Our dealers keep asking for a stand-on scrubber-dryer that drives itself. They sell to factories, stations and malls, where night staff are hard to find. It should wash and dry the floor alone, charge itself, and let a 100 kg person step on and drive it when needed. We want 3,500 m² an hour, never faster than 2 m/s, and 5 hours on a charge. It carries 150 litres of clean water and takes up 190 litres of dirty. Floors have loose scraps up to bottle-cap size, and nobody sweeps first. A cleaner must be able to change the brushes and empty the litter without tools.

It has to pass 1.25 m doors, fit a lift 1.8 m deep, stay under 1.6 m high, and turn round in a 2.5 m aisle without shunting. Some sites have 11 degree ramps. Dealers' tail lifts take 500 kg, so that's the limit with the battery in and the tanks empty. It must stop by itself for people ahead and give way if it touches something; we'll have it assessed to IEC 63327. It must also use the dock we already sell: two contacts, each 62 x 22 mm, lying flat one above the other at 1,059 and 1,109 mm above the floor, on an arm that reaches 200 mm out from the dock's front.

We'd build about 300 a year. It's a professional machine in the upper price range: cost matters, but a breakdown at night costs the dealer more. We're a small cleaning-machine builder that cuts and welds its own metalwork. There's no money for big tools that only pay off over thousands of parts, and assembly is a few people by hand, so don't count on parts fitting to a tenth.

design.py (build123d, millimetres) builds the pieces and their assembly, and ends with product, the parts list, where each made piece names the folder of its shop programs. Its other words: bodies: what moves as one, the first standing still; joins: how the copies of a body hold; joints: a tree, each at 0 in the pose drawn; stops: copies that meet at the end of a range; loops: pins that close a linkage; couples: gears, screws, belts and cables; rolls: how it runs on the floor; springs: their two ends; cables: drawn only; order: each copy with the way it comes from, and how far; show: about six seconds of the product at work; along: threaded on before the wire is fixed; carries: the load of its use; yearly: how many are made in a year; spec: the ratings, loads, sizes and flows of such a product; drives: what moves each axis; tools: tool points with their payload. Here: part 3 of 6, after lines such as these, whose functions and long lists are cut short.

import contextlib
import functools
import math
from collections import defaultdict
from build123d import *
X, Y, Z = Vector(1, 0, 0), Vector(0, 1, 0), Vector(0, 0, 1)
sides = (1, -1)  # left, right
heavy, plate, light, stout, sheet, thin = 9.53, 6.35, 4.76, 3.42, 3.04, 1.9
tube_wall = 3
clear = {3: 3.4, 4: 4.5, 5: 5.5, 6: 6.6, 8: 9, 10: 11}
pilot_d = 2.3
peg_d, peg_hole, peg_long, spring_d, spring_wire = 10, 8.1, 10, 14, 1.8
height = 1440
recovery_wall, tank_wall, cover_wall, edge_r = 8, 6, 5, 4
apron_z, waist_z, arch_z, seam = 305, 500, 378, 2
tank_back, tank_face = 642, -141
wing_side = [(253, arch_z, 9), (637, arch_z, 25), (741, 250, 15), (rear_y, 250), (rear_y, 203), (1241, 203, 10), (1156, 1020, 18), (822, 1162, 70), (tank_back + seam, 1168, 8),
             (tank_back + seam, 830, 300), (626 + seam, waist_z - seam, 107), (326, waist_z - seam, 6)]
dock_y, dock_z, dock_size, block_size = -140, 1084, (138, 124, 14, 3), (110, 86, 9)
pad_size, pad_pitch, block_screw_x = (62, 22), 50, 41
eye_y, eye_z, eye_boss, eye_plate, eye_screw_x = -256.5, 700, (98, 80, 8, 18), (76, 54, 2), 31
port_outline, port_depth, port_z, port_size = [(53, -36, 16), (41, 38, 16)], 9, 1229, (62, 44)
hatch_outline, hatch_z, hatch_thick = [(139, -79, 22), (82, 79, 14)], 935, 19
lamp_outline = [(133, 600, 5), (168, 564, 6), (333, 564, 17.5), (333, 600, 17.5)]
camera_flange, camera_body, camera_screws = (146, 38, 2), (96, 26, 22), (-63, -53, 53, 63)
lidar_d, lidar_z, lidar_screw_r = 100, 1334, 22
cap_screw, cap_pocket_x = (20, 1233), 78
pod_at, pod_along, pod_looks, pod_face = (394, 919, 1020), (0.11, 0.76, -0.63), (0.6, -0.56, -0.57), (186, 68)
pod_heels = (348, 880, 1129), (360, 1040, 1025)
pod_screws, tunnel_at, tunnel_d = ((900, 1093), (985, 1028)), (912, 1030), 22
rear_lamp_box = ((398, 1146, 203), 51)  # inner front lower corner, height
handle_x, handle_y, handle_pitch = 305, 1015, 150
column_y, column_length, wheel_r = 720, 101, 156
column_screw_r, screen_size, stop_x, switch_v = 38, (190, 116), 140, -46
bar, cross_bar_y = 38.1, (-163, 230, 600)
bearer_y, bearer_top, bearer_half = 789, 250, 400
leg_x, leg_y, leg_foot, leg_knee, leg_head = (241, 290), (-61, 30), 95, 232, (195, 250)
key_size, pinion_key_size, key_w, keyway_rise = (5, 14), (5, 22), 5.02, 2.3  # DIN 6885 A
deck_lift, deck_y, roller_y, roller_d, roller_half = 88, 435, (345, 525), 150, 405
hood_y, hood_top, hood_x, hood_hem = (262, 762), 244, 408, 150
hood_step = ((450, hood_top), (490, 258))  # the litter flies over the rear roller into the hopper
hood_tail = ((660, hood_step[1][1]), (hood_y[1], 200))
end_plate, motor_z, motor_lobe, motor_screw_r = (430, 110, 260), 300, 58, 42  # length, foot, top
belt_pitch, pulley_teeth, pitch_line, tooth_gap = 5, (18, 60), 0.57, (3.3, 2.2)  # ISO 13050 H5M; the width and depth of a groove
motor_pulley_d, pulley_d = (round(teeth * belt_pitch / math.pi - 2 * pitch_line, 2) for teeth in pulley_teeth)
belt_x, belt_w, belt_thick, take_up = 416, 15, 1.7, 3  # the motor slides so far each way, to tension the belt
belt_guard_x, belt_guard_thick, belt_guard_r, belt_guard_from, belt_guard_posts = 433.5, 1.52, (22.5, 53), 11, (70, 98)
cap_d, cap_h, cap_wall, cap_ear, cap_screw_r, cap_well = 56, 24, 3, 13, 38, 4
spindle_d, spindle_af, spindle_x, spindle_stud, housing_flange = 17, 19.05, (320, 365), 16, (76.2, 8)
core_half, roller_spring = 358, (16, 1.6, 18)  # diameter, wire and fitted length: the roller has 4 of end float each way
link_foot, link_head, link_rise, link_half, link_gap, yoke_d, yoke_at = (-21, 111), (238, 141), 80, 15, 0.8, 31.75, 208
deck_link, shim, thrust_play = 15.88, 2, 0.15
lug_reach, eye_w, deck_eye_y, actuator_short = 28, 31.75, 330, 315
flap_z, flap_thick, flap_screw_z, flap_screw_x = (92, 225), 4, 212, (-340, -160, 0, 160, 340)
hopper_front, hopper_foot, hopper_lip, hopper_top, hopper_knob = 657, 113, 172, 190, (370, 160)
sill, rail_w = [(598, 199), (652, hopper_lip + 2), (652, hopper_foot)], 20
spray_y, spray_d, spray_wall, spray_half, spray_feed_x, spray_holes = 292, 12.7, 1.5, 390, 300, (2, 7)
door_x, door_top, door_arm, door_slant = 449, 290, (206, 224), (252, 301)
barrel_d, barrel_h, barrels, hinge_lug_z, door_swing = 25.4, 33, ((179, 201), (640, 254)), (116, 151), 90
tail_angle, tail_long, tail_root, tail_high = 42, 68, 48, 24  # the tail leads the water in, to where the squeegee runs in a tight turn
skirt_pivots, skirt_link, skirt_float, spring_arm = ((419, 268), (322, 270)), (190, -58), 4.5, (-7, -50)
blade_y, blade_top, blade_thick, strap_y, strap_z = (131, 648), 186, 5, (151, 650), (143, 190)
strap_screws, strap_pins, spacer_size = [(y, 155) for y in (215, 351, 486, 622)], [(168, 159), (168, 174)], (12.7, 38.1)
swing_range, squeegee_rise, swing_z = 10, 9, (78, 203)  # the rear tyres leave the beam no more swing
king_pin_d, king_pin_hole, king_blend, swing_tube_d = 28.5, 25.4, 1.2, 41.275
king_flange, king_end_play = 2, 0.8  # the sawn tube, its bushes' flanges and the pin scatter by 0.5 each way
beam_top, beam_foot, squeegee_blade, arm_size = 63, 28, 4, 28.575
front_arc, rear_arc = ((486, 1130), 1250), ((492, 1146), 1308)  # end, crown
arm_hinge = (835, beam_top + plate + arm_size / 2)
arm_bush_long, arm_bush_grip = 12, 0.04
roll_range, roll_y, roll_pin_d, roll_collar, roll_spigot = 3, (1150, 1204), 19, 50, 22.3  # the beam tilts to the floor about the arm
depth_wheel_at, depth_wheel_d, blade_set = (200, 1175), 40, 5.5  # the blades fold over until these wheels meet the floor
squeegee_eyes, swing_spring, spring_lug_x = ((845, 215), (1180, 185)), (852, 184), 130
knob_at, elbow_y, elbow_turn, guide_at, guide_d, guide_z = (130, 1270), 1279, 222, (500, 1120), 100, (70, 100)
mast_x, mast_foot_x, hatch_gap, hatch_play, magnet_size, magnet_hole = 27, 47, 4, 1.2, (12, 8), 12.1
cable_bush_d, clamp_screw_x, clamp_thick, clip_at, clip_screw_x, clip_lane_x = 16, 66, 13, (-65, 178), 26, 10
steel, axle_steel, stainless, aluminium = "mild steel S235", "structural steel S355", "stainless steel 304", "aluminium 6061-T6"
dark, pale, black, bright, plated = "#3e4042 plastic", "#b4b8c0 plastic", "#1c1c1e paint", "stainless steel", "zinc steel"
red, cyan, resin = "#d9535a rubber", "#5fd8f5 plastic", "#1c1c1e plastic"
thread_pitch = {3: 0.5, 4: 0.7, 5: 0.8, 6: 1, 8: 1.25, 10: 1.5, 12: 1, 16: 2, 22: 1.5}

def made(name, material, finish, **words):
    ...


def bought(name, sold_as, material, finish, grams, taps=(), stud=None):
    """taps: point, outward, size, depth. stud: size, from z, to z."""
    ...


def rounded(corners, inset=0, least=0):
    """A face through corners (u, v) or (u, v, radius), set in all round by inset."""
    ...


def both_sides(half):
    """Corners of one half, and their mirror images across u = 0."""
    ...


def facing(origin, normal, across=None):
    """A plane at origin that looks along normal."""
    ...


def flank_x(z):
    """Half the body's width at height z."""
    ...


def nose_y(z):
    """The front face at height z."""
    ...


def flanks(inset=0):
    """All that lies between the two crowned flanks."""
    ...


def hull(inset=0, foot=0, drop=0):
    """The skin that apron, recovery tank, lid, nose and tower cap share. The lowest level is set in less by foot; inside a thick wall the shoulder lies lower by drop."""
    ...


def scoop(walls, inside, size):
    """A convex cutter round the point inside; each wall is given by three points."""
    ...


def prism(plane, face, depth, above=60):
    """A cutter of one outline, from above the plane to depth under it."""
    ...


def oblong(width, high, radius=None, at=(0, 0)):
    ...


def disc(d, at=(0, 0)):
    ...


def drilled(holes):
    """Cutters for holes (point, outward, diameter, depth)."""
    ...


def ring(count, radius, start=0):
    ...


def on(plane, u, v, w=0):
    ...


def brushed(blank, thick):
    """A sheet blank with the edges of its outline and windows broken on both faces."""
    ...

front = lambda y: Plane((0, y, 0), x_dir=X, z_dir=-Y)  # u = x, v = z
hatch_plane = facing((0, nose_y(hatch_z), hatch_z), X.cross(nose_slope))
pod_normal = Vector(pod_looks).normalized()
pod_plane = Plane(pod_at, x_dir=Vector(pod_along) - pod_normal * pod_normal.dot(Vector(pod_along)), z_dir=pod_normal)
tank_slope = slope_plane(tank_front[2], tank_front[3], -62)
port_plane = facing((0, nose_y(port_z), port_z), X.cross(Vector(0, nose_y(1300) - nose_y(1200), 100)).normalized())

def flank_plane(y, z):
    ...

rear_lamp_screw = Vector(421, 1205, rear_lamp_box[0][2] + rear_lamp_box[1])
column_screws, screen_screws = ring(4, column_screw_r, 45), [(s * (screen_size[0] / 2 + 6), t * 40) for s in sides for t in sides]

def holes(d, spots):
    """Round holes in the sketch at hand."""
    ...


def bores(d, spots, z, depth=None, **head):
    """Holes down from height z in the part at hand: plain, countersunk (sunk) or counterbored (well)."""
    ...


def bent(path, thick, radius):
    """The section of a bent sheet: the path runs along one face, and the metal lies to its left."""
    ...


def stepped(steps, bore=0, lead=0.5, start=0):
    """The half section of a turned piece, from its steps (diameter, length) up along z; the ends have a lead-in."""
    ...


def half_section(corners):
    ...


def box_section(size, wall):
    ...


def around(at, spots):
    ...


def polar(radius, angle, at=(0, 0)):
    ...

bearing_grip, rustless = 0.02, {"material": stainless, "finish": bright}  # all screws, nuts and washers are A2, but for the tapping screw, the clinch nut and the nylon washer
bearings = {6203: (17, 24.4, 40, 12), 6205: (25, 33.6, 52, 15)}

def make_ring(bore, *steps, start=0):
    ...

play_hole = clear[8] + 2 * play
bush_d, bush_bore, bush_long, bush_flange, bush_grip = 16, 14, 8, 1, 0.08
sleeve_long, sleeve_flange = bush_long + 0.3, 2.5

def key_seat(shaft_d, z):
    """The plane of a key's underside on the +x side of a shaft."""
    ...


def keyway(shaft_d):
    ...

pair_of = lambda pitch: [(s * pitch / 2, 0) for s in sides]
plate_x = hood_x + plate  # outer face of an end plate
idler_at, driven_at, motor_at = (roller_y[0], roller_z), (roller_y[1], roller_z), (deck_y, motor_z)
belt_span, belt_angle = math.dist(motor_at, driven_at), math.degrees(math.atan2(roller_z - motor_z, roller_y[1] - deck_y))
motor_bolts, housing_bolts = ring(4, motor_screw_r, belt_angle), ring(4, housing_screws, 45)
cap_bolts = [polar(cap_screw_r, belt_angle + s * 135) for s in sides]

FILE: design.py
@made("Deck rib", stainless, black)
def make_deck_rib():
    """Two of them spread the actuator's push over the hood."""
    (front_y, back_y), (step_y, high), eye_z = (hood_y[0] + 8, hood_tail[0][0] - 8), hood_step[1], hood_top + lug_reach
    with BuildPart() as part:
        with BuildSketch():
            add(rounded([(front_y, hood_top), (*hood_step[0], 6), hood_step[1], (back_y, high), (back_y, high + 20, 14), (step_y, high + 20, 30), (hood_step[0][0], hood_top + 20, 30), (deck_eye_y + 42, hood_top + 20, 20),
                         (deck_eye_y + 10, eye_z + 15, 14), (deck_eye_y - 12, eye_z + 15, 14), (front_y, hood_top + 8, 4)]))
            holes(10.4, [(deck_eye_y, eye_z)])
        extrude(amount=plate)
    return part.part


barrel_x, latch_d, latch_long = door_x - barrel_d / 2, 10, 46


@made("Front hinge lug", stainless, bright)
def make_front_hinge_lug():
    """The open door's blade carrier meets its front edge."""
    y, root = barrels[0][0], deck_y - end_plate[0] / 2 + 26
    with BuildPart() as part:
        with BuildSketch():
            add(rounded([(plate_x, root), (plate_x, y - barrel_d / 2, 3), (door_x - 2, y - barrel_d / 2, 12), (door_x - 2, y + 22, 10), (plate_x + 16, root, 5)]))
            holes(12.9, [(barrel_x, y)])
        extrude(amount=plate)
    return part.part


@made("Rear hinge lug", stainless, bright)
def make_rear_hinge_lug():
    """The door shuts against its edge, and the latch pin drops into its slot, which takes up the scatter of the weldments."""
    y = barrels[1][0]
    with BuildPart() as part:
        with BuildSketch():
            add(rounded([(plate_x, y - 18), (door_x, y - 18, 5), (door_x, y + 12, 5), (plate_x, y + 12)]))
            add(oblong(latch_d + 0.4, latch_d + 4.4, at=(barrel_x, y)), mode=Mode.SUBTRACT)
        extrude(amount=plate)
    return part.part

@made("Hinge pin", stainless, bright)
def make_hinge_pin():
    collar = hinge_lug_z[1] + plate
    with BuildPart() as part:
        revolve(stepped([(12.7, collar - hinge_lug_z[0]), (15.875, barrels[0][1] - bush_flange - collar), (bush_bore - 0.04, barrel_h + 2 * (bush_flange + thrust_play)), (8, 14)]), Axis.Z)
    return part.part


@bought("Latch pin", "ball-lock pin 10 x 40 with a button head, stainless", stainless, bright, 45)
def make_latch_pin():
    with BuildPart() as part:
        revolve(stepped([(latch_d - 0.05, latch_long), (12, 5), (22, 5), (8, 3)], 0, 1, -latch_long), Axis.Z)
    return part.part


spray_jets = [-350 + 100 * k for k in range(8)]


@made("Spray tube", stainless, bright)
def make_spray_tube():
    with BuildPart() as part:
        extrude(Plane.YZ.location * (disc(spray_d) - disc(spray_d - 2 * spray_wall)), spray_half, both=True)
        add(drilled([((x, 0, -spray_d / 2), -Z, spray_holes[0], 3) for x in spray_jets] + [((spray_feed_x, 0, spray_d / 2), Z, spray_holes[1], spray_d / 2)]), mode=Mode.SUBTRACT)
    return part.part


@bought("Tube plug", "ribbed plug for tube 12.7", "TPE", resin, 1)
def make_tube_plug():
    return make_ring(0, (spray_d - 2 * spray_wall + 0.5, 10), (spray_d - 0.4, 3), start=-10)


def angle_fitting(spigot, deep, flange, rise, barb, reach):
    """A push-in fitting whose barb points along +x."""
    with BuildPart() as part:
        revolve(stepped([(spigot, deep), (flange, 3), (barb + 4, rise + barb / 2 - 1)], 0, 0, -deep), Axis.Z)
        extrude(Plane.YZ.location * disc(barb, (0, rise)), reach)
        extrude(Plane.YZ.location * disc(barb - 4, (0, rise)), reach, mode=Mode.SUBTRACT)
        extrude(Pos(0, 0, rise) * disc(min(spigot - 2.5, barb - 3)), -rise - deep, mode=Mode.SUBTRACT)
    return part.part


barb_rise, barb_reach = 14, 24


@bought("Hose barb", "ribbed push-in angle hose barb 7 x 10", "TPE", resin, 4)
def make_hose_barb():
    return angle_fitting(spray_holes[1] + 0.6, sheet + 4, 16, barb_rise, 10, barb_reach)


@made("Bearing housing", aluminium, "anodised aluminium")
def make_bearing_housing():
    seat, deep, rim, thick = (bearings[6203][2] - bearing_grip) / 2, hood_x - spindle_x[1], housing_flange[0] / 2, housing_flange[1]
    with BuildPart() as part:
        revolve(half_section([(seat + 0.5, 0), (rim - 0.5, 0), (rim, -0.5), (rim, -thick), (26, -thick), (26, -deep - 1.5), (25.5, -deep - 2), (seat - 3, -deep - 2), (seat - 3, -deep), (seat, -deep), (seat, -0.5)]), Axis.Z)
        bores(5, housing_bolts, 0, 8)
    return part.part


@made("Spindle spacer", stainless, bright)
def make_spindle_spacer():
    with BuildPart() as part:
        revolve(stepped([(22.225, hood_x - spindle_x[1] - 2 * bearings[6203][3])], spindle_d + 0.2, 0.3), Axis.Z)
    return part.part


pulley_x, pulley_seat_x = (hood_x, belt_x - 0.5, belt_x + belt_w + 1), belt_x + 11  # hub, rim and outer face; the floor of the nut's recess
pulley_holes = pair_of(56)  # they hold the blank while its teeth are cut, and later take a puller
spindle_key = key_seat(spindle_d, (hood_x + pulley_seat_x) / 2)
idler_start = spindle_x[0] + roller_spring[2]


def spindle(start, shoulder, end):
    tip = end - 0.5 + spindle_stud
    with BuildPart() as part:
        with BuildSketch(Plane.XY.offset(start)):
            RegularPolygon(spindle_af / 2, 6, major_radius=False)
        extrude(amount=shoulder - start)
        revolve(half_section([(0, shoulder), (spindle_d / 2, shoulder), (spindle_d / 2, end - 1), (spindle_d / 2 - 0.5, end - 0.5), (10 / 2, end - 0.5), (10 / 2, tip - 1), (10 / 2 - 1, tip), (0, tip)]), Axis.Z)
    return part.part


@made("Drive spindle", stainless, bright)
def make_drive_spindle():
    with BuildPart() as part:
        add(spindle(*spindle_x, pulley_seat_x))
        extrude(spindle_key.location * oblong(*key_size), 5, mode=Mode.SUBTRACT)
    return part.part


@made("Idler spindle", stainless, bright)
def make_idler_spindle():
    with BuildPart() as part:
        add(spindle(idler_start, spindle_x[1] + plate, plate_x))
        extrude(Pos(0, 0, idler_start) * disc(roller_spring[0] - 2 * roller_spring[1]), -8)  # the spring's end coil grips this spigot
        chamfer(faces().sort_by(Axis.Z)[0].edges(), 1)
    return part.part


@made("Roller spring", stainless, bright)
def make_roller_spring():
    """Holds the roller against the drive spindle's end."""
    outer, wire, fitted = roller_spring
    return make_ring(outer - 2 * wire, (outer, fitted))


@bought("Idler knob", "star knob 32 with stainless screw M6 x 12", "PA6", resin, 12, stud=(6, 0, -12))
def make_idler_knob():
    return star_knob(6, 12, 32)


@made("Spindle washer", stainless, bright)
def make_spindle_washer():
    with BuildPart() as part:
        extrude(disc(24) - disc(10.5), sheet)
    return part.part


def pulley_blank():
    with BuildPart() as part:
        revolve(stepped([(24, pulley_x[1] - pulley_x[0]), (pulley_d, pulley_x[2] - pulley_x[1])], spindle_d + 0.02, 0.5, pulley_x[0]), Axis.Z)
        extrude(Pos(0, 0, pulley_seat_x) * disc(34), pulley_x[2] - pulley_seat_x, mode=Mode.SUBTRACT)
    return part.part


def tooth_gaps(d, teeth):
    wide, deep = tooth_gap
    with BuildSketch() as gaps:
        with PolarLocations(d / 2, teeth):
            SlotOverall(2 * deep, wide)
    return gaps.sketch


@made("Pulley", aluminium, "anodised aluminium")
def make_pulley():
    with BuildPart() as part:
        add(pulley_blank())
        extrude(Pos(0, 0, pulley_x[1]) * tooth_gaps(pulley_d, pulley_teeth[1]), pulley_x[2] - pulley_x[1], mode=Mode.SUBTRACT)
        extrude(keyway(spindle_d), pulley_x[2], Z, mode=Mode.SUBTRACT)
        bores(clear[6], pulley_holes, pulley_x[2])
    return part.part


brush_motor = "brush motor 36 V 750 W 2000 rpm, IP65, with flanged pulley 18-5M-15"
motor_taps = [((u, v, hood_x), Z, 6, 14) for u, v in motor_bolts]
motor_long = 235


@bought("Brush motor", brush_motor, "steel", black, 8300, motor_taps)
def make_brush_motor():
    with BuildPart() as part:
        revolve(stepped([(104, 30), (100, motor_long - 50), (104, 20), (50, 4)], 0, 1, hood_x - motor_long), Axis.Z)
        bores(14.2, [(0, 0)], hood_x + 4, 60)
        add(drilled(motor_taps), mode=Mode.SUBTRACT)
    return part.part


@bought("Brush motor shaft", brush_motor, "steel", "blackened steel", 220)
def make_brush_motor_shaft():
    with BuildPart() as part:
        revolve(stepped([(14, belt_x - 1.5 - hood_x + 55), (35, 1), (motor_pulley_d, belt_w + 1), (35, 1)], 0, 0.5, hood_x - 55), Axis.Z)
        extrude(Pos(0, 0, belt_x - 0.5) * tooth_gaps(motor_pulley_d, pulley_teeth[0]), belt_w + 1, mode=Mode.SUBTRACT)
    return part.part


@made("Pulley cap", "PETG", resin)
def make_pulley_cap():
    """Covers the motor's pulley; the belt guard goes on from its open side."""
    with BuildPart() as part:
        with BuildSketch():
            Circle(cap_d / 2)
            for u, v in cap_bolts:
                SlotCenterPoint((u / 2, v / 2), (u, v), cap_ear)
        extrude(amount=cap_h)
        chamfer(faces().sort_by(Axis.Z)[-1].edges(), 1)
        with BuildSketch():
            Circle(cap_d / 2 - cap_wall)
            with Locations(polar(cap_d / 2 + 10, belt_angle)):
                Rectangle(cap_d, 2 * cap_d, rotation=belt_angle)
        extrude(amount=cap_h - cap_wall, mode=Mode.SUBTRACT)
        bores(clear[5], cap_bolts, cap_h, well=(9.5, cap_well))
    return part.part


@bought("Belt", "high-power toothed belt 530-5M-15", "rubber EPDM", "black rubber", 32)
def make_belt():
    # its teeth are left out
    lean = math.degrees(math.acos((motor_pulley_d - pulley_d) / 2 / belt_span))

    def loop(grow):
        wheels = (motor_at, motor_pulley_d / 2 + grow), (driven_at, pulley_d / 2 + grow)
        return disc(2 * wheels[0][1], motor_at) + disc(2 * wheels[1][1], driven_at) + rounded([polar(r, belt_angle + s * lean, at) for s in sides for at, r in wheels[::s]])
    with BuildPart() as part:
        extrude(loop(belt_thick) - loop(0), belt_w, Z)
    return part.part


# the guard is drawn from the motor's axis, with x along the belt
belt_guard_flare, belt_guard_bend = math.asin((belt_guard_r[1] - belt_guard_r[0]) / belt_span), 48
belt_guard_line = [(u, s * (belt_guard_r[0] / math.cos(belt_guard_flare) + u * math.tan(belt_guard_flare))) for s in (-1, 1) for u in (belt_guard_from, belt_span + belt_guard_r[1])[::-s]]


@made("Belt guard", stainless, bright)
def make_belt_guard():
    with BuildPart() as part:
        with BuildSketch():
            add(rounded([(*at, r) for at, r in zip(belt_guard_line, (0, *[belt_guard_bend + belt_guard_thick] * 2, 0))]))
            holes(24, [(belt_span, 0)])  # the spindle's nut
            holes(clear[5], [(u, 0) for u in belt_guard_posts])
        extrude(amount=belt_guard_thick)
    return part.part


belt_rim_high = belt_guard_x - plate_x - 0.5


@made("Belt guard rim", stainless, bright)
def make_belt_guard_rim():
    with BuildPart() as part:
        extrude(bent(belt_guard_line, belt_guard_thick, belt_guard_bend), belt_rim_high, Z)
    return part.part


@made("Belt guard post", stainless, bright)
def make_belt_guard_post():
    with BuildPart() as part:
        revolve(stepped([(12.7, belt_guard_x - plate_x)], clear[5], 0.3), Axis.Z)
    return part.part


@bought("Roller brush", "roller brush 150 x 810, PP bristles on a core with 19 mm hexagon sockets", "PP", "#3a3d44 plastic", 2600)
def make_roller_brush():
    with BuildPart() as part:
        with BuildSketch():
            Circle(roller_d / 2)
            with PolarLocations(roller_d / 2, 16):
                Rectangle(54, 7, mode=Mode.SUBTRACT)
        extrude(amount=roller_half, both=True)
        for s in sides:
            extrude(Pos(0, 0, s * core_half) * disc(84), 60, s * Z, mode=Mode.SUBTRACT)
            with BuildSketch(Plane.XY.offset(s * spindle_x[0])):
                RegularPolygon(spindle_af / 2 + 0.1, 6, major_radius=False)
            extrude(amount=s * 60, mode=Mode.SUBTRACT)
    return part.part


@made("Flap", "rubber NBR", "#5a5d62 rubber")
def make_flap():
    with BuildPart() as part:
        with BuildSketch():
            add(rounded(both_sides([(hood_x - 2, z) for z in flap_z])))
            with Locations((0, flap_z[0])), GridLocations(30, 0, 26, 1):
                SlotOverall(90, 5, rotation=90, mode=Mode.SUBTRACT)  # litter passes the fingers
            holes(clear[6], [(x, flap_screw_z) for x in flap_screw_x])
        extrude(amount=flap_thick)
    return part.part


@made("Flap strap", stainless, black)
def make_flap_strap():
    with BuildPart() as part:
        with BuildSketch():
            add(oblong(2 * hood_x - 8, 24, 3))
            holes(clear[6], [(x, 0) for x in flap_screw_x])
        extrude(amount=sheet)
    return part.part


def tray(half, span, foot, tops, thick):
    """A folded tray; tops: of the front, the back and the two ends."""
    flat = thick + 2.5
    with BuildPart() as part:
        extrude(Plane.YZ.location * bent([(span[0], tops[0]), (span[0], foot), (span[1], foot), (span[1], tops[1])], thick, 2), half - flat, both=True)
        extrude(front(span[0] + flat).location * bent([(-half, tops[2]), (-half, foot), (half, foot), (half, tops[2])], thick, 2), span[1] - span[0] - 2 * flat, Y)
    return part.part


hopper_back, hopper_thick = hood_y[1] - sheet, 1.52


@made("Hopper", stainless, black)
def make_hopper():
    """A drawer of 4.5 litres to its lip; it slides out on the left."""
    with BuildPart() as part:
        add(tray(hood_x, (hopper_front, hopper_back), hopper_foot, (hopper_lip, hopper_top, hopper_top), hopper_thick))
        add(drilled([((hopper_knob[0], hopper_back, hopper_knob[1]), Y, 8.7, 3)]), mode=Mode.SUBTRACT)
    return part.part


@made("Sill", stainless, black)
def make_sill():
    """Leads the litter from the rear roller over the hopper's lip."""
    with BuildPart() as part:
        extrude(Plane.YZ.location * bent(sill, sheet, 4), hood_x, both=True)
    return part.part


def hopper_rail_blank():
    with BuildPart() as part:
        extrude(oblong(2 * hood_x, rail_w, 0), sheet)
    return part.part


@made("Hopper rail", stainless, black)
def make_hopper_rail():
    return brushed(hopper_rail_blank(), sheet)


@made("Hopper end", stainless, black)
def make_hopper_end():
    """Shuts the hood's tail: on the right as the drawer's stop, on the left as its front."""
    front_y, foot = sill[2][0] + 2, hopper_foot - sheet
    with BuildPart() as part:
        extrude(rounded([(front_y, foot, 3), (hood_y[1], foot, 3), (*hood_tail[1], 7), (*hood_tail[0], 7), (front_y, hood_tail[0][1], 3)]), sheet, Z)
    return part.part


@made("Hopper grip", stainless, black)
def make_hopper_grip():
    with BuildPart() as part:
        extrude(bent([(0, -40), (30, -40), (30, 40), (0, 40)], sheet, 4), 20, Z)
    return part.part


def star_knob(d, length, across):
    with BuildPart() as part:
        with BuildSketch(Plane.XY.offset(0.3 * across)):
            Circle(across / 2)
            with PolarLocations(0.6 * across, 6):
                Circle(0.2 * across, mode=Mode.SUBTRACT)
        extrude(amount=0.3 * across)
        revolve(stepped([(d, length), (0.45 * across, 0.3 * across)], 0, 0, -length), Axis.Z)
    return part.part


@bought("Hopper knob", "star knob 32 with stainless screw M6 x 12", "PA6", resin, 12, stud=(6, 0, -12))
def make_hopper_knob():
    return star_knob(6, 12, 32)


# ---------------------------------------------------------------- links and actuators; a link lies along x from its first pin
def link_outline(length):
    return oblong(length + 2 * link_half, 2 * link_half, at=(length / 2, 0))


def link(outline, length, *more, thick=plate):
    with BuildPart() as part:
        with BuildSketch():
            add(outline)
            holes(bush_d, [(0, 0), (length, 0)])
            for d, at in more:
                holes(d, [at])
        extrude(amount=thick)
    return part.part


link_long = math.dist(link_foot, link_head)
deck_sleeve_long = deck_link + 2 * (bush_flange + thrust_play)
link_x = leg_x[0] - shim - thrust_play - bush_flange - deck_link  # the inner face of a link


@made("Lower link", steel, black)
def make_lower_link():
    return link(link_outline(link_long), link_long, thick=deck_link)


@made("Upper link", steel, black)
def make_upper_link():
    return link(link_outline(link_long) + disc(yoke_d + 18, (yoke_at, 0)), link_long, (yoke_d + 0.3, (yoke_at, 0)), thick=deck_link)


@made("Yoke tube", steel, black)
def make_yoke_tube():
    with BuildPart() as part:
        extrude(disc(yoke_d) - disc(yoke_d - 2 * tube_wall), link_x + deck_link, both=True)
    return part.part


@made("Deck sleeve", stainless, bright)
def make_deck_sleeve():
    with BuildPart() as part:
        revolve(stepped([(bush_bore - 0.04, deck_sleeve_long), (22, sleeve_flange)], 10.2, 0.3), Axis.Z)
    return part.part


actuator = "linear actuator 24 V 3 A 2500 N 12 mm/s, 100 stroke, self-locking, rod sprung at 60 N/mm over 20, potentiometer, IP65"
actuator_motor_x = 40


def actuator_eye():
    return Solid.extrude(Plane.YZ.offset(0.4 - eye_w / 2).location * (disc(26) - disc(10.1)), (eye_w - 0.8, 0, 0))


@bought("Actuator", actuator, "aluminium", "#55585c paint", 1500)
def make_actuator():
    with BuildPart() as part:
        add(actuator_eye())
        extrude(Pos(0, 0, 9) * oblong(24, 18, 3), 14)
        extrude(Pos(0, 0, 22) * oblong(actuator_motor_x + 42, 38, 12, (actuator_motor_x / 2, 0)), 45)
        extrude(Pos(0, 0, 67) * (disc(34) - disc(22.2)), actuator_short - 67 - 35)
        extrude(Pos(0, 0, 67) * disc(38, (actuator_motor_x, 0)), 105)
    return part.part


@bought("Actuator rod", actuator, "stainless steel", bright, 400)
def make_actuator_rod():
    with BuildPart() as part:
        add(actuator_eye())
        extrude(Pos(0, 0, -7) * disc(22), -190)
    return part.part


# ---------------------------------------------------------------- side skirts
skirt_long, skirt_angle = math.hypot(*skirt_link), math.degrees(math.atan2(skirt_link[1], skirt_link[0]))
skirt_ends = around(skirt_link, skirt_pivots)
down_stop = polar(link_half + peg_d / 2, skirt_angle - 90, polar(42, skirt_angle, skirt_pivots[1]))
up_stop = polar(link_half + peg_d / 2, skirt_angle + skirt_float + 90, polar(178, skirt_angle + skirt_float, skirt_pivots[0]))
spring_tip = around(skirt_pivots[0], [spring_arm])[0]
door_edge = [(380, door_top), (door_slant[1], door_top), (door_slant[0], door_arm[1]), (barrels[0][0] + 14, door_arm[1])]


def door_blank():
    front_y, back_y = barrels[0][0] - 9, barrels[1][0] + 10
    lean = math.degrees(math.atan2(door_top - door_arm[1], door_slant[1] - door_slant[0]))
    with BuildPart() as part:
        with BuildSketch():
            add(rounded([(front_y, door_arm[0], 3), (front_y, door_arm[1], 3), (*door_edge[2], 4), (*door_edge[1], 7), (back_y, door_top, 3), (back_y, 238, 3), (585, 238, 3), (585, 256, 4), (378, 256, 6),
                         (368, 227, 6), (296, 227, 6), (280, door_arm[0], 6)]))
            holes(10.2, skirt_pivots)
            holes(peg_hole, [down_stop, up_stop])
            with Locations([polar(14, lean - 90, polar(reach, lean, door_edge[2])) for reach in (30, 45, 60)]):
                RectangleRounded(8, 8, 1, rotation=lean, mode=Mode.SUBTRACT)
        extrude(amount=light)
    return part.part


@made("Door", stainless, bright)
def make_door():
    return brushed(door_blank(), light)


flange_w = 22


@made("Door flange", stainless, bright)
def make_door_flange():
    with BuildPart() as part:
        extrude(bent(door_edge, sheet, 4), flange_w, Z)
    return part.part


@made("Barrel", stainless, bright)
def make_barrel():
    with BuildPart() as part:
        revolve(stepped([(barrel_d, barrel_h)], bush_d), Axis.Z)
    return part.part


@made("Rear barrel", stainless, bright)
def make_rear_barrel():
    """Guides the latch pin."""
    with BuildPart() as part:
        revolve(stepped([(barrel_d, barrel_h)], latch_d + 0.2), Axis.Z)
    return part.part


@made("Peg", stainless, bright)
def make_peg():
    with BuildPart() as part:
        revolve(stepped([(peg_hole - 0.2, light), (peg_d, peg_long)], 0, 0.5, -light), Axis.Z)
    return part.part


@made("Spring peg", stainless, bright)
def make_spring_peg():
    with BuildPart() as part:
        revolve(stepped([(peg_hole - 0.2, plate), (peg_d, 20), (14, 2)], 0, 0.5, -plate), Axis.Z)
    return part.part


link_pin_thread = 19


@made("Link pin", stainless, bright, threads=[{"male": True, "d": 10, "pitch": thread_pitch[10], "from": [0, 0, -2.4], "to": [0, 0, -link_pin_thread]}])
def make_link_pin():
    """Its thin head clears the belt guard."""
    with BuildPart() as part:
        revolve(stepped([(10, link_pin_thread), (bush_bore - 0.04, sleeve_long)], 0, 0, -link_pin_thread), Axis.Z)
        chamfer(faces().sort_by(Axis.Z)[0].edges(), 1)
        with BuildSketch(Plane.XY.offset(sleeve_long)):
            RegularPolygon(spindle_af / 2, 6, major_radius=False)
        extrude(amount=3)
    return part.part


@made("Inner link", stainless, bright)
def make_inner_link():
    return link(link_outline(skirt_long), skirt_long)


@made("Outer link", stainless, bright)
def make_outer_link():
    tip = Vector(spring_arm).rotate(Axis.Z, -skirt_angle)
    arm = Rot(0, 0, math.degrees(math.atan2(tip.Y, tip.X))) * oblong(tip.length + 20, 20, at=(tip.length / 2, 0))
    return link(link_outline(skirt_long) + arm, skirt_long, (peg_hole, (tip.X, tip.Y)))


def skirt_carrier_blank():
    ears = [corner for y, z in skirt_ends for corner in ((y + 22, blade_top), (y + 15, z + 15, 14), (y - 15, z + 15, 14), (y - 22, blade_top))]
    with BuildPart() as part:
        with BuildSketch():
            add(rounded([(strap_y[0], strap_z[0]), (strap_y[1], strap_z[0]), (strap_y[1], blade_top), *ears, (strap_y[0], blade_top)]))
            holes(10.2, skirt_ends)
        extrude(amount=light)
    return part.part


@made("Skirt carrier", stainless, bright)
def make_skirt_carrier():
    return brushed(skirt_carrier_blank(), light)


@made("Blade bar", stainless, bright)
def make_blade_bar():
    with BuildPart() as part:
        with BuildSketch():
            add(oblong(strap_y[1] - strap_y[0], spacer_size[1], 0, (sum(strap_y) / 2, strap_z[0] + spacer_size[1] / 2)))
            holes(8, strap_screws)
            holes(5, strap_pins)
        extrude(amount=spacer_size[0])
    return part.part


@made("Side blade", "rubber NR", red)
def make_side_blade():
    with BuildPart() as part:
        with BuildSketch():
            add(rounded([(blade_y[0], deck_lift), (blade_y[1], deck_lift), (blade_y[1], blade_top), (strap_y[0], blade_top), (strap_y[0], strap_z[0] + 4), (blade_y[0], strap_z[0] + 4)]))
            holes(clear[8], strap_screws)
            holes(clear[5], strap_pins)
        extrude(amount=blade_thick)
    return part.part


def side_strap_blank():
    notch = (strap_y[1] - 42, strap_z[1] - 14)
    with BuildPart() as part:
        with BuildSketch():
            add(rounded([(strap_y[0], strap_z[0], 2), (strap_y[1], strap_z[0], 2), (strap_y[1], notch[1], 2), (*notch, 2), (notch[0], strap_z[1], 2), (strap_y[0], strap_z[1], 2)]))
            holes(clear[8], strap_screws)
            holes(clear[5], strap_pins)
        extrude(amount=sheet)
    return part.part


@made("Side strap", stainless, bright)
def make_side_strap():
    return brushed(side_strap_blank(), sheet)


blade_x = door_x + light + spacer_size[0]  # the blade's inner face
tail_screws = [(u, strap_z[0] - tail_high / 2) for u in (18, tail_long - 12)]
blade_cap_size = (22, 44)


@made("Tail plate", stainless, bright)
def make_tail_plate():
    """Drawn from its knee; it is welded under the blade bar."""
    way = Vector(*polar(1, 90 + tail_angle))
    with BuildPart() as part:
        extrude(bent([(0, -tail_root), (0, 0), way * tail_long], light, light), tail_high / 2, both=True)
        add(drilled([(way * u, way.cross(Z), 5, 8) for u, _ in tail_screws]), mode=Mode.SUBTRACT)
    return part.part


def tail_strip(foot, start, thick):
    with BuildPart() as part:
        with BuildSketch():
            add(rounded([(start, foot, 1), (tail_long, foot, 1), (tail_long, strap_z[0], 1), (start, strap_z[0], 1)]))
            holes(clear[5], tail_screws)
        extrude(amount=thick)
    return part.part


@made("Tail blade", "rubber NR", red)
def make_tail_blade():
    return tail_strip(deck_lift, 0, blade_thick)


@made("Tail strap", stainless, bright)
def make_tail_strap():
    return tail_strip(strap_z[0] - tail_high, 6, sheet)


@made("Blade cap", stainless, bright)
def make_blade_cap():
    with BuildPart() as part:
        extrude(oblong(*blade_cap_size, 1, (door_x + light + blade_cap_size[0] / 2, strap_y[1] + 2 - blade_cap_size[1] / 2)), sheet)
    return part.part


skirt_spring_x = door_x + light + 19
skirt_spring_long = math.dist(skirt_pivots[1], spring_tip) - peg_d
swing_spring_ends = Vector(eye_w / 2 + plate + 5, *swing_spring), Vector(spring_lug_x - 5, bearer_y, bearer_top - bar - lug_reach)
swing_spring_long = (swing_spring_ends[1] - swing_spring_ends[0]).length


@made("Skirt spring", stainless, bright)
def make_skirt_spring():
    return make_ring(spring_d - 2 * spring_wire, (spring_d, skirt_spring_long))


@made("Swing spring", stainless, bright)
def make_swing_spring():
    return make_ring(spring_d - 2 * spring_wire, (spring_d, swing_spring_long))


# ---------------------------------------------------------------- squeegee
swing_bore, roll_bore, beam_under = swing_tube_d - 2 * light, yoke_d - 2 * light, beam_top - heavy
cheek_front_y = bearer_y + math.sqrt(swing_tube_d ** 2 - eye_w ** 2) / 2  # where a cheek's edge meets the tube
cheek_stop_y = bearer_y + (bar / 2 + (eye_w / 2 + plate) * math.sin(math.radians(swing_range))) / math.cos(math.radians(swing_range))  # this edge meets the bearer


@made("Swing tube", steel, black)
def make_swing_tube():
    with BuildPart() as part:
        extrude(disc(swing_tube_d) - disc(swing_bore), swing_z[1] - swing_z[0])
    return part.part


@bought("Swing bush", "polymer flanged bush 3/4 x 7/8 x 1 inch", "acetal (POM)", resin, 5)
def make_swing_bush():
    return make_ring(roll_pin_d + 0.1, (roll_bore + bush_grip, 23.4), (30, 2), start=-23.4)


@bought("King bush", "polymer flanged bush 1 1/8 x 1 1/4 x 1 inch", "acetal (POM)", resin, 7)
def make_king_bush():
    with BuildPart() as part:
        add(make_ring(0, (swing_bore + bush_grip, 23.4), (40, king_flange), start=-23.4))
        bores(king_pin_d + 0.1, [(0, 0)], king_flange, sunk=king_pin_d + 2 * king_blend + 0.3)
    return part.part


@made("Swing cheek", steel, black)
def make_swing_cheek():
    (eye_y, eye_z), foot = squeegee_eyes[0], arm_hinge[1] - 18
    with BuildPart() as part:
        with BuildSketch():
            add(rounded([(cheek_front_y, swing_z[0] + 6), (cheek_front_y, swing_z[1] - 5), (cheek_stop_y, swing_z[1] - 5, 3), (cheek_stop_y, eye_z + 16, 3), (eye_y + 16, eye_z + 16, 16), (eye_y + 16, 150),
                         (arm_hinge[0] + 18, foot, 14), (arm_hinge[0] - 18, foot, 8)]))
            holes(10.2, [arm_hinge, squeegee_eyes[0]])
            holes(5.5, [swing_spring])
        extrude(amount=plate)
    return part.part


roll_shoulder = roll_y[0] - 2
arm_nose, arm_end = 16, roll_shoulder - roll_collar
roll_end = roll_y[1] + 2.3


@made("Squeegee arm", steel, black)
def make_squeegee_arm():
    with BuildPart() as part:
        extrude(front(-arm_nose).location * box_section(arm_size, tube_wall), arm_end - arm_hinge[0] + arm_nose, Y)
        extrude(Plane.YZ.location * disc(bush_d), arm_size, both=True, mode=Mode.SUBTRACT)
    return part.part


@bought("Arm bush", "wrapped flanged bush 14 x 16 x 12 to ISO 3547, bronze with a PTFE face", "phosphor bronze", "bronze", 6)
def make_arm_bush():
    """The two take the beam's side load while the swing lies on its stop."""
    return make_ring(bush_bore + 0.04, (bush_d + arm_bush_grip, arm_bush_long - bush_flange), (22, bush_flange), start=bush_flange - arm_bush_long)


@made("Arm sleeve", stainless, bright)
def make_arm_sleeve():
    with BuildPart() as part:
        revolve(stepped([(bush_bore - 0.04, eye_w - 0.05)], 10.2, 0.3, 0.025 - eye_w / 2), Axis.Z)
    return part.part


@made("Roll pin", steel, black)
def make_roll_pin():
    with BuildPart() as part:
        revolve(stepped([(roll_spigot, 30), (eye_w, roll_collar), (roll_pin_d, roll_end - roll_shoulder), (16, 26)], 0, 1, -30), Axis.Z)
    return part.part


@made("Roll tube", steel, black)
def make_roll_tube():
    with BuildPart() as part:
        extrude(disc(arm_size) - disc(roll_bore), roll_y[1] - roll_y[0])
    return part.part


@made("Horn", steel, black)
def make_horn():
    """Its lower edge ends the roll of the beam's carrier."""
    (y, z), tilt = squeegee_eyes[1], math.radians(roll_range)
    foot = arm_hinge[1] - (arm_size / 2 - (eye_w / 2 + plate) * math.sin(tilt)) / math.cos(tilt)
    with BuildPart() as part:
        with BuildSketch():
            add(rounded([(arm_end, foot, 3), (roll_y[1] - 4, foot, 3), (y + 15, z + 16, 14), (y - 10, z + 16, 20), (arm_end, foot + 32, 10)]))
            holes(10.4, [(y, z)])
        extrude(amount=plate)
    return part.part


def beam_carrier_blank():
    """The knobs clamp in slots that are open to the rear, so that a beam which snags pulls out of them."""
    (x, y), (wheel_x, wheel_y) = knob_at, depth_wheel_at
    with BuildPart() as part:
        with BuildSketch():
            add(rounded(both_sides([(wheel_x + 22, roll_y[0] + 1, 14), (wheel_x + 22, wheel_y + 20, 14), (x + 26, y - 35, 20), (x + 26, y + 16, 8), (25, y + 16, 4), (25, roll_y[1] - 1, 8)])))
            add([oblong(clear[8], 60 + clear[8], at=(s * x, y + 30)) for s in sides], mode=Mode.SUBTRACT)
            holes(clear[10], [(s * wheel_x, wheel_y) for s in sides])
        extrude(amount=plate)
    return part.part


@made("Beam carrier", steel, black)
def make_beam_carrier():
    return brushed(beam_carrier_blank(), plate)


depth_wheel, depth_stem = "levelling wheel 40 x 16 in a fork with stainless stem M10", (25, 62)


@bought("Depth wheel fork", depth_wheel, "stainless steel", bright, 70, stud=(10, *depth_stem))
def make_depth_wheel_fork():
    with BuildPart() as part:
        extrude(Plane.YZ.location * rounded(both_sides([(10, -8, 8), (12, depth_stem[0])])), 12, both=True)
        extrude(Plane.YZ.location * (oblong(60, depth_wheel_d + 4, 0) - disc(8)), 8.3, both=True, mode=Mode.SUBTRACT)
        revolve(stepped([(10, depth_stem[1] - depth_stem[0])], 0, 0, depth_stem[0]), Axis.Z)
    return part.part


@bought("Depth wheel", depth_wheel, "PA6", "#7d8085 plastic", 25)
def make_depth_wheel():
    with BuildPart() as part:
        revolve(Plane.YZ.location * stepped([(depth_wheel_d, 16)], 8.2, 1, -8), Axis.X)
    return part.part


def arc_of(arc):
    """Centre, radius and half angle of a blade's arc."""
    (x, y), crown = arc
    radius = (x ** 2 + (crown - y) ** 2) / (2 * (crown - y))
    return (0, crown - radius), radius, math.degrees(math.asin(x / radius))


def crescent(arc, near, far, longer=0):
    centre, radius, half = arc_of(arc)
    half += math.degrees(longer / radius)
    a, b = (Edge.make_three_point_arc(*(polar(radius + by, 90 + t * half, centre) for t in (-1, 0, 1))) for by in (near, far))
    return Face(Wire([a, b, *(Edge.make_line(a @ t, b @ t) for t in (0, 1))]))


def blade_screws(arc, by, shares=(-0.9, -0.6, -0.3, 0, 0.3, 0.6, 0.9)):
    """Point and rearward direction of each screw, on the face that lies by behind the arc."""
    centre, radius, half = arc_of(arc)
    return [(Vector(*polar(radius + by, 90 + t * half, centre), (beam_foot + beam_under) / 2), Vector(polar(1, 90 + t * half))) for t in shares]


def rolled(arc, near, far, foot, d, longer=0):
    with BuildPart() as part:
        extrude(Pos(0, 0, foot) * crescent(arc, near, far, longer), beam_under - foot - (0.5 if d != 5 else 0), Z)
        add(drilled([(at, out, d, 8) for at, out in blade_screws(arc, far)]), mode=Mode.SUBTRACT)
    return part.part


def beam_top_blank():
    with BuildPart() as part:
        with BuildSketch():
            with BuildLine():
                for arc, by in ((front_arc, -squeegee_blade), (rear_arc, squeegee_blade)):
                    centre, radius, half = arc_of(arc)
                    ThreePointArc([polar(radius + by, 90 + t * half, centre) for t in (-1, 0, 1)])
                for t in sides:
                    Line([polar(arc_of(arc)[1] + by, 90 + t * arc_of(arc)[2], arc_of(arc)[0]) for arc, by in ((front_arc, -squeegee_blade), (rear_arc, squeegee_blade))])
            make_face()
            with Locations([(s * guide_at[0], guide_at[1]) for s in sides]):
                Circle(27)
                Circle(11.2 / 2, mode=Mode.SUBTRACT)
            holes(38.1, [(0, elbow_y)])
            holes(8, [(s * knob_at[0], knob_at[1]) for s in sides])
        extrude(amount=heavy)
    return part.part


@made("Beam top", stainless, black)
def make_beam_top():
    return brushed(beam_top_blank(), heavy)


def front_wall_blank():
    return rolled(front_arc, 0, light, beam_foot, 5)


@made("Front wall", stainless, black)
def make_front_wall():
    return brushed(front_wall_blank(), light)


@made("Rear wall", stainless, black)
def make_rear_wall():
    return rolled(rear_arc, -light, 0, beam_foot, 5)


@made("Front blade", "rubber NR", red)
def make_front_blade():
    with BuildPart() as part:
        add(rolled(front_arc, -squeegee_blade, 0, 0, clear[5], 6))
        for at, out in blade_screws(front_arc, 0, (-0.75, -0.45, -0.15, 0.15, 0.45, 0.75)):  # the water passes these notches
            extrude(Plane((at.X, at.Y, 0), x_dir=Z, z_dir=out).location * oblong(28, 9), 8, both=True, mode=Mode.SUBTRACT)
    return part.part


@made("Rear blade", "rubber NR", red)
def make_rear_blade():
    return rolled(rear_arc, 0, squeegee_blade, 0, clear[5], 14)


def front_strap_blank():
    return rolled(front_arc, -squeegee_blade - sheet, -squeegee_blade, beam_foot, clear[5], -8)


@made("Front strap", stainless, black)
def make_front_strap():
    return brushed(front_strap_blank(), sheet)


def rear_strap_blank():
    return rolled(rear_arc, squeegee_blade, squeegee_blade + sheet, beam_foot, clear[5], -8)


@made("Rear strap", stainless, black)
def make_rear_strap():
    return brushed(rear_strap_blank(), sheet)


post_top = guide_z[0] + 22


@made("Roller post", stainless, bright)
def make_roller_post():
    with BuildPart() as part:
        revolve(stepped([(11, heavy), (22.225, guide_z[0] - beam_top), (14, post_top - guide_z[0])], 0, 0.5, beam_under), Axis.Z)
        bores(8, [(0, 0)], post_top, 15)
    return part.part


@bought("Guide roller", "bumper roller 100 x 30, bore 14", "PA6", resin, 170)
def make_guide_roller():
    (foot, top), r = guide_z, guide_d / 2
    with BuildPart() as part:
        revolve(half_section([(7.1, foot), (r, foot, 3), (r, top, 3), (r - 9, top, 2), (r - 12, post_top - 0.4, 2), (7.1, post_top - 0.4)]), Axis.Z)
    return part.part


@bought("Beam knob", "star knob 50 with stainless screw M8 x 16", "PA6", resin, 35, stud=(8, 0, -16))
def make_beam_knob():
    return star_knob(8, 16, 50)


def elbow(d, bore, stem, rise, reach):
    """A hose elbow: its spigot points down from z = 0, its barb along +x."""
    with BuildPart() as part:
        with BuildLine(Plane.XZ) as path:
            FilletPolyline((0, -stem), (0, rise), (reach, rise), radius=0.7 * d)
        sweep(Pos(0, 0, -stem) * (disc(d) - disc(bore)), path.wire())
        extrude(disc(d + 8) - disc(bore), 4)
    return part.part


elbow_rise, elbow_reach = 38, 60

@bought("Suction elbow", "push-in hose elbow 38 with retaining bead", "TPE", resin, 45)
def make_suction_elbow():
    with BuildPart() as part:
        add(elbow(39, 33, heavy, elbow_rise, elbow_reach))
        revolve(half_section([(33 / 2, -heavy), (40.5 / 2, -heavy), (37 / 2, -heavy - 4), (33 / 2, -heavy - 4)]), Axis.Z)
    return part.part


# ---------------------------------------------------------------- mast
mast_foot_top, mast_top = waist_z + plate, lidar_z - plate
mast_front = [(p.Y, p.Z) for p in (on(hatch_plane, 0, v, -hatch_thick - hatch_gap) for v in (230, -195))]
mast_back = [(p.Y, p.Z) for p in (on(tank_slope, 0, v, 3) for v in (128, -345))]
port_camera = port_plane.offset(-port_depth - cover_wall - 2)
port_camera_deep, lidar_screws = 20, ring(4, lidar_screw_r, 45)


@made("Mast plate", steel, black)
def make_mast_plate():
    foot_y, (cap_y, cap_z) = cross_bar_y[0], cap_screw
    with BuildPart() as part:
        with BuildSketch():
            add(rounded([(foot_y - bar / 2, mast_foot_top), (tank_face - 3, mast_foot_top), (tank_face - 3, 620, 90), (*mast_back[1], 50), (*mast_back[0], 6), (cap_y - 38, cap_z - 18, 6), (cap_y + 15, cap_z - 18, 10),
                         (cap_y + 15, cap_z + 30, 20), (cap_y + 5, mast_top), (-cap_y - 5, mast_top), (-48, cap_z - 10, 40), (*mast_front[0], 40), (*mast_front[1], 40), (foot_y - bar / 2, 620, 90)]))
            holes(12.9, [cap_screw])
        extrude(amount=plate)
    return part.part


@made("Mast foot", steel, black)
def make_mast_foot():
    with BuildPart() as part:
        with BuildSketch():
            add(oblong(2 * mast_foot_x + 24, bar, 3))
            add([oblong(clear[8], play_hole, at=at) for at in pair_of(2 * mast_foot_x)], mode=Mode.SUBTRACT)
        extrude(amount=plate)
    return part.part


@made("Mast tie", steel, black)
def make_mast_tie():
    with BuildPart() as part:
        extrude(oblong(2 * mast_x, 36, 0) - oblong(clear[8], play_hole), plate)
    return part.part


@made("Mast head", steel, black)
def make_mast_head():
    with BuildPart() as part:
        with BuildSketch():
            Circle(lidar_d / 2 - 5)
            holes(cable_bush_d, [(0, 0)])
            holes(clear[5], lidar_screws)
        extrude(amount=plate)
    return part.part


cap_bar_half = cap_pocket_x - cover_wall


@made("Cap bar", steel, black)
def make_cap_bar():
    with BuildPart() as part:
        revolve(stepped([(12.7, 2 * cap_bar_half)], 0, 0.5, -cap_bar_half), Axis.Z)
        add(drilled([((0, 0, s * cap_bar_half), s * Z, 6, 15) for s in sides]), mode=Mode.SUBTRACT)
    return part.part


# ---------------------------------------------------------------- sensors, lamps and what else sits in the skin
lidar_taps = [((u, v, 0), -Z, 5, 10) for u, v in lidar_screws]


@bought("Lidar", "3D lidar 16 lines, 24 V 10 W, Ethernet", "aluminium", "#33343c chrome", 850, lidar_taps)
def make_lidar():
    high = height - lidar_z
    with BuildPart() as part:
        revolve(stepped([(lidar_d, 19), (lidar_d - 2, 1), (lidar_d, 8), (lidar_d - 2, high - 38), (lidar_d, 10)], 0, 1.5), Axis.Z)
        add(drilled(lidar_taps), mode=Mode.SUBTRACT)
    return part.part


port_taps = [((0, 0, -port_camera_deep), -Z, 8, 12)]


@bought("Dock camera", "infrared docking camera 5 V 2 W, USB", "PC", "#121214 plastic", 70, port_taps)
def make_dock_camera():
    with BuildPart() as part:
        extrude(oblong(2 * mast_x - 1, port_size[1] + 4, 4), -port_camera_deep)
        bores(22, [(0, 0)], 0, 1.5)
        add(drilled(port_taps), mode=Mode.SUBTRACT)
    return part.part


@bought("Depth camera", "depth camera 5 V 2.5 W, USB, flanged", "PC", "#141416 plastic", 110)
def make_depth_camera():
    with BuildPart() as part:
        extrude(oblong(*camera_flange[:2], 15), camera_flange[2])
        extrude(oblong(*camera_body[:2], 6), -camera_body[2])
        extrude(Pos(0, 0, camera_flange[2]) * oblong(76, 13), -2, mode=Mode.SUBTRACT)
        bores(9, [(-29, 0), (-12, 0), (24, 0)], 0, 2)
        bores(3.2, [(u, 0) for u in camera_screws], camera_flange[2])
    return part.part


@made("Eye plate", "aluminium 5052-H32", "#b4b8c0 paint")
def make_eye_plate():
    with BuildPart() as part:
        with BuildSketch():
            add(oblong(*eye_plate[:2], 5))
            holes(18.2, [(0, 0)])
            holes(3.2, pair_of(2 * eye_screw_x))
        extrude(amount=thin)
    return part.part


@bought("Eye camera", "colour camera module 5 V 1 W, USB", "PC", "#121214 plastic", 25)
def make_eye_camera():
    with BuildPart() as part:
        extrude(oblong(30, 30, 3), -18)
        extrude(disc(18), thin + 2)
        bores(11, [(0, 0)], thin + 2, 1.5)
    return part.part


charger = "docking contact block 100 A with two silver-plated pads and an infrared link"


@bought("Charging block", charger, "PA6-GF30", resin, 150)
def make_charging_block():
    with BuildPart() as part:
        extrude(oblong(*block_size[:2], 9), block_size[2])
        extrude(oblong(56, 70, 6), -9)
        extrude(Pos(0, 0, block_size[2]) * oblong(pad_size[0] - 4, pad_size[1] - 2, 2), 1)
        for s in sides:
            extrude(Pos(0, s * pad_pitch / 2, block_size[2]) * oblong(*pad_size, 1.5), -2, mode=Mode.SUBTRACT)
        bores(7, pair_of(30), block_size[2] + 1, 2)
        bores(clear[6], pair_of(2 * block_screw_x), block_size[2], well=(13, 4))
    return part.part


@bought("Charging pad", charger, "copper", "steel", 45)
def make_charging_pad():
    with BuildPart() as part:
        extrude(Pos(0, 0, -2) * oblong(*pad_size, 1.5), 4)
    return part.part


hatch_magnets = [(s * (mast_x + plate / 2), t * 50) for s in sides for t in sides]
hatch_grip, hatch_grip_deep = [(70, -25, 14), (56, 68, 10)], 9


@made("Hatch", "ABS", pale)
def make_hatch():
    with BuildPart() as part:
        extrude(rounded(both_sides(hatch_outline), hatch_play), -hatch_thick)
        extrude(rounded(both_sides(hatch_grip)), -hatch_grip_deep, mode=Mode.SUBTRACT)
        add(drilled([((u, v, -hatch_thick), -Z, magnet_hole, magnet_size[1] - hatch_gap) for u, v in hatch_magnets]), mode=Mode.SUBTRACT)
    return part.part


led_size, lamp_z = (56, 16, 6), (lamp_outline[0][1] + lamp_outline[1][1]) / 2
led_seat = facing((205, nose_y(lamp_z), lamp_z), X.cross(Vector(0, nose_y(lamp_z + 9) - nose_y(lamp_z), 9)).normalized()).offset(-6)
rear_led_seat = facing((rear_lamp_box[0][0] + edge_r + led_size[2], 1182, rear_lamp_box[0][2] + 25), -X)


@bought("LED module", "sealed LED module 24 V 1.5 W, blue", "PC", "white plastic", 8)
def make_led_module():
    with BuildPart() as part:
        extrude(oblong(*led_size[:2], 2), led_size[2])
    return part.part


def mirrored(left):
    with BuildPart() as part:
        add(mirror(left, about=Plane.YZ, mode=Mode.PRIVATE))
    return part.part


@made("Left lens", "PETG", cyan)
def make_left_lens():
    with BuildPart() as part:
        add(prism(front(-260), rounded(lamp_outline, 0.15), 77))
        add(hull(), mode=Mode.INTERSECT)
        add(hull(9), mode=Mode.SUBTRACT)
        for s in sides:  # two barbs catch behind the nose's wall
            edge = (lamp_outline[-1][1] - lamp_z) * s
            extrude(led_seat.location * Plane.YZ.location * rounded([(edge - s, 0.6), (edge + s * 0.6, 0.6), (edge + s * 0.6, 0), (edge - s, -2.8)]), 25, both=True)
        extrude(led_seat.offset(0.1).location * oblong(led_size[0] + 1, led_size[1] + 1, 2), -10, mode=Mode.SUBTRACT)
    return part.part


@made("Right lens", "PETG", cyan)
def make_right_lens():
    return mirrored(make_left_lens())


@made("Left rear lamp", "PETG", cyan)
def make_left_rear_lamp():
    (x, y, z), high = rear_lamp_box
    foot, head = (Vector(c[:2]) for c in wing_side[5:7])
    with BuildPart() as part:
        extrude(Plane.YZ.offset(x + edge_r).location * rounded([(y, z), wing_side[5], (foot.X + (head.X - foot.X) * high / (head.Y - foot.Y), z + high), (y, z + high)]), 60, X)
        add(flanks(), mode=Mode.INTERSECT)
        extrude(rear_led_seat.location * oblong(led_size[0] + 1, led_size[1] + 1, 2), 10, mode=Mode.SUBTRACT)
        add(drilled([(rear_lamp_screw, Z, clear[6], 12), (rear_lamp_screw - Z * high, -Z, 13, high - 10)]), mode=Mode.SUBTRACT)
    return part.part


@made("Right rear lamp", "PETG", cyan)
def make_right_rear_lamp():
    return mirrored(make_left_rear_lamp())


shield_thick = 2


@made("Lamp shield", "rubber NBR", "#3e4042 rubber")
def make_lamp_shield():
    """Keeps the wheel's spray off the front of a rear lamp."""
    (x, _, z), high = rear_lamp_box
    with BuildPart() as part:
        extrude(rounded([(x + edge_r, z), (flank_x(z), z), (flank_x(z + high - edge_r), z + high - edge_r), (x + edge_r, z + high - edge_r)]), shield_thick, Z)
    return part.part


pod_foot, pod_land = 6, 4.5


def pod_on_flank():
    a, b, c, d = (on(pod_plane, s * pod_face[0] / 2, t * pod_face[1] / 2) for s, t in ((-1, -1), (-1, 1), (1, 1), (1, -1)))
    block = scoop([(a, b, c), (a, b, pod_heels[0]), (b, c, pod_heels[0]), (c, d, pod_heels[1]), [p + pod_plane.y_dir * pod_land for p in (a, d, a - pod_normal)]], on(pod_plane, 0, 0, -12), (200, 330, 330))
    with BuildPart() as part:
        add(block)
        fillet([e for e in part.edges() if e.center().X > flank_x(e.center().Z) + 12 and e.length < 215], 3)
        add(flanks(-0.08), mode=Mode.SUBTRACT)
        add(prism(pod_plane, oblong(camera_body[0] + 2, camera_body[1] + 2, 6), camera_body[2] + 2, 2), mode=Mode.SUBTRACT)
        add(drilled([(on(pod_plane, u, 0), pod_normal, pilot_d, 9) for u in camera_screws]), mode=Mode.SUBTRACT)
        add(drilled([((flank_x(tunnel_at[1]), *tunnel_at), -X, 12, 13)]), mode=Mode.SUBTRACT)
        for seat in (flank_plane(*at) for at in pod_screws):
            add([prism(seat, disc(clear[6]), 4), prism(seat.offset(pod_foot), disc(13), 0)], mode=Mode.SUBTRACT)
    return part.part


@made("Left pod", "PETG", dark)
def make_left_pod():
    with BuildPart() as part:
        add(pod_on_flank().transform_shape(pod_plane.forward_transform))  # the camera's seat is its origin
    return part.part


@made("Right pod", "PETG", dark)
def make_right_pod():
    return mirrored(make_left_pod())


handle_high, handle_foot = 90, 16


@bought("Handle", "bridge handle, holes 150, for M8", "PA6-GF30", resin, 170)
def make_handle():
    half = handle_pitch / 2
    with BuildPart() as part:
        extrude(Plane.YZ.location * rounded(both_sides([(half - 13, handle_high - 20, 14), (half - 13, 0), (half + 22, 0), (half + 18, handle_high, 26)])), 10, both=True)
        fillet([e for e in part.edges() if abs(e.center().X) > 9 and e.center().Z > 1], 4)
        bores(clear[8], [(0, s * half) for s in sides], handle_high, well=(14, handle_high - handle_foot))
    return part.part


# ---------------------------------------------------------------- console
column = "steer-by-wire column unit with two-track Hall angle sensor 5 V (signals 0.5 to 4.5 V and 4.5 to 0.5 V) and friction damper, splined shaft"
hub_z = (44, 72)


@made("Column plate", steel, plated)
def make_column_plate():
    """Lies under the console's wall, and leads the rider's pull on the wheel out to the sides."""
    with BuildPart() as part:
        with BuildSketch():
            add(oblong(300, 94, 8, (0, 11)))
            holes(56, [(0, 0)])
            holes(6, column_screws)
        extrude(amount=plate)
    return part.part


@bought("Column", column, "aluminium", black, 900)
def make_column():
    with BuildPart() as part:
        revolve(stepped([(55, 55), (92, 6), (54, hub_z[0] - 8)], 0, 1, -55), Axis.Z)
        bores(20.2, [(0, 0)], hub_z[0], 60)
        bores(clear[6], column_screws, 6, 6)
    return part.part


@bought("Column shaft", column, "steel", "steel", 200, stud=(10, hub_z[1] - 1, hub_z[1] + 16))
def make_column_shaft():
    return make_ring(0, (20, hub_z[0] + 15), (16.04, hub_z[1] - hub_z[0] - 1), (10, 17), start=-15)


@bought("Hand wheel", "steering wheel 330 with knob, PU on a steel frame, splined hub 16", "steel", resin, 1100)
def make_hand_wheel():
    with BuildPart() as part:
        revolve(Plane.XZ.location * oblong(16, 24, 6, (wheel_r, column_length - 2)), Axis.Z)
        revolve(half_section([(8, hub_z[0]), (30, hub_z[0]), (38, hub_z[1] + 20, 10), (15, hub_z[1] + 20), (15, hub_z[1]), (8, hub_z[1])]), Axis.Z)
        for angle in (-90, 30, 150):
            root, tip = Vector(*polar(26, angle), hub_z[0] + 20), Vector(*polar(wheel_r - 1, angle), column_length - 4)
            extrude(Plane(root, x_dir=Z.cross(tip - root), z_dir=tip - root).location * oblong(26, 13, 5), (tip - root).length)
        knob = polar(wheel_r - 1, 30)
        revolve(Pos(*knob, column_length) * half_section([(0, 6), (6, 6), (6, 18), (23, 30, 12), (23, 56, 16), (0, 56)]), Axis((*knob, 0), Z))
    return part.part


@bought("Screen", "touch screen 8 inch 24 V 8 W, panel mount", "glass", "#101014 plastic", 600)
def make_screen():
    with BuildPart() as part:
        extrude(oblong(screen_size[0] + 24, screen_size[1] + 8, 8), 4)
        extrude(oblong(screen_size[0] - 6, screen_size[1] - 6, 5), -24)
        extrude(Pos(0, 0, 4) * oblong(screen_size[0] - 16, screen_size[1] - 14, 2), -0.6, mode=Mode.SUBTRACT)
        bores(3.2, screen_screws, 4, well=(6, 2))
    return part.part


@bought("Stop button", "emergency stop button 22 mm, two NC contacts 24 V 3 A", "PC", "#d0201c plastic", 60, stud=(22, 0, -40))
def make_stop_button():
    with BuildPart() as part:
        revolve(half_section([(0, -40), (11, -40), (11, 0), (15, 0), (15, 8), (9, 8), (9, 18), (20, 18), (20, 30, 8), (0, 30)]), Axis.Z)
    return part.part


@bought("Key switch", "key switch 22 mm, 48 V 20 A", "zinc", "chrome", 60, stud=(22, 0, -39))
def make_key_switch():
    with BuildPart() as part:
        revolve(stepped([(22, 40), (29, 8)], 0, 1, -40), Axis.Z)
        extrude(Plane.XZ.location * oblong(22, 26, 6, (0, 19)), 1.2, both=True)
    return part.part


def selector():
    with BuildPart() as part:
        revolve(stepped([(22, 40), (29, 8)], 0, 1, -40), Axis.Z)
        extrude(Pos(0, 0, 8) * oblong(7, 26, 3), 12)
    return part.part
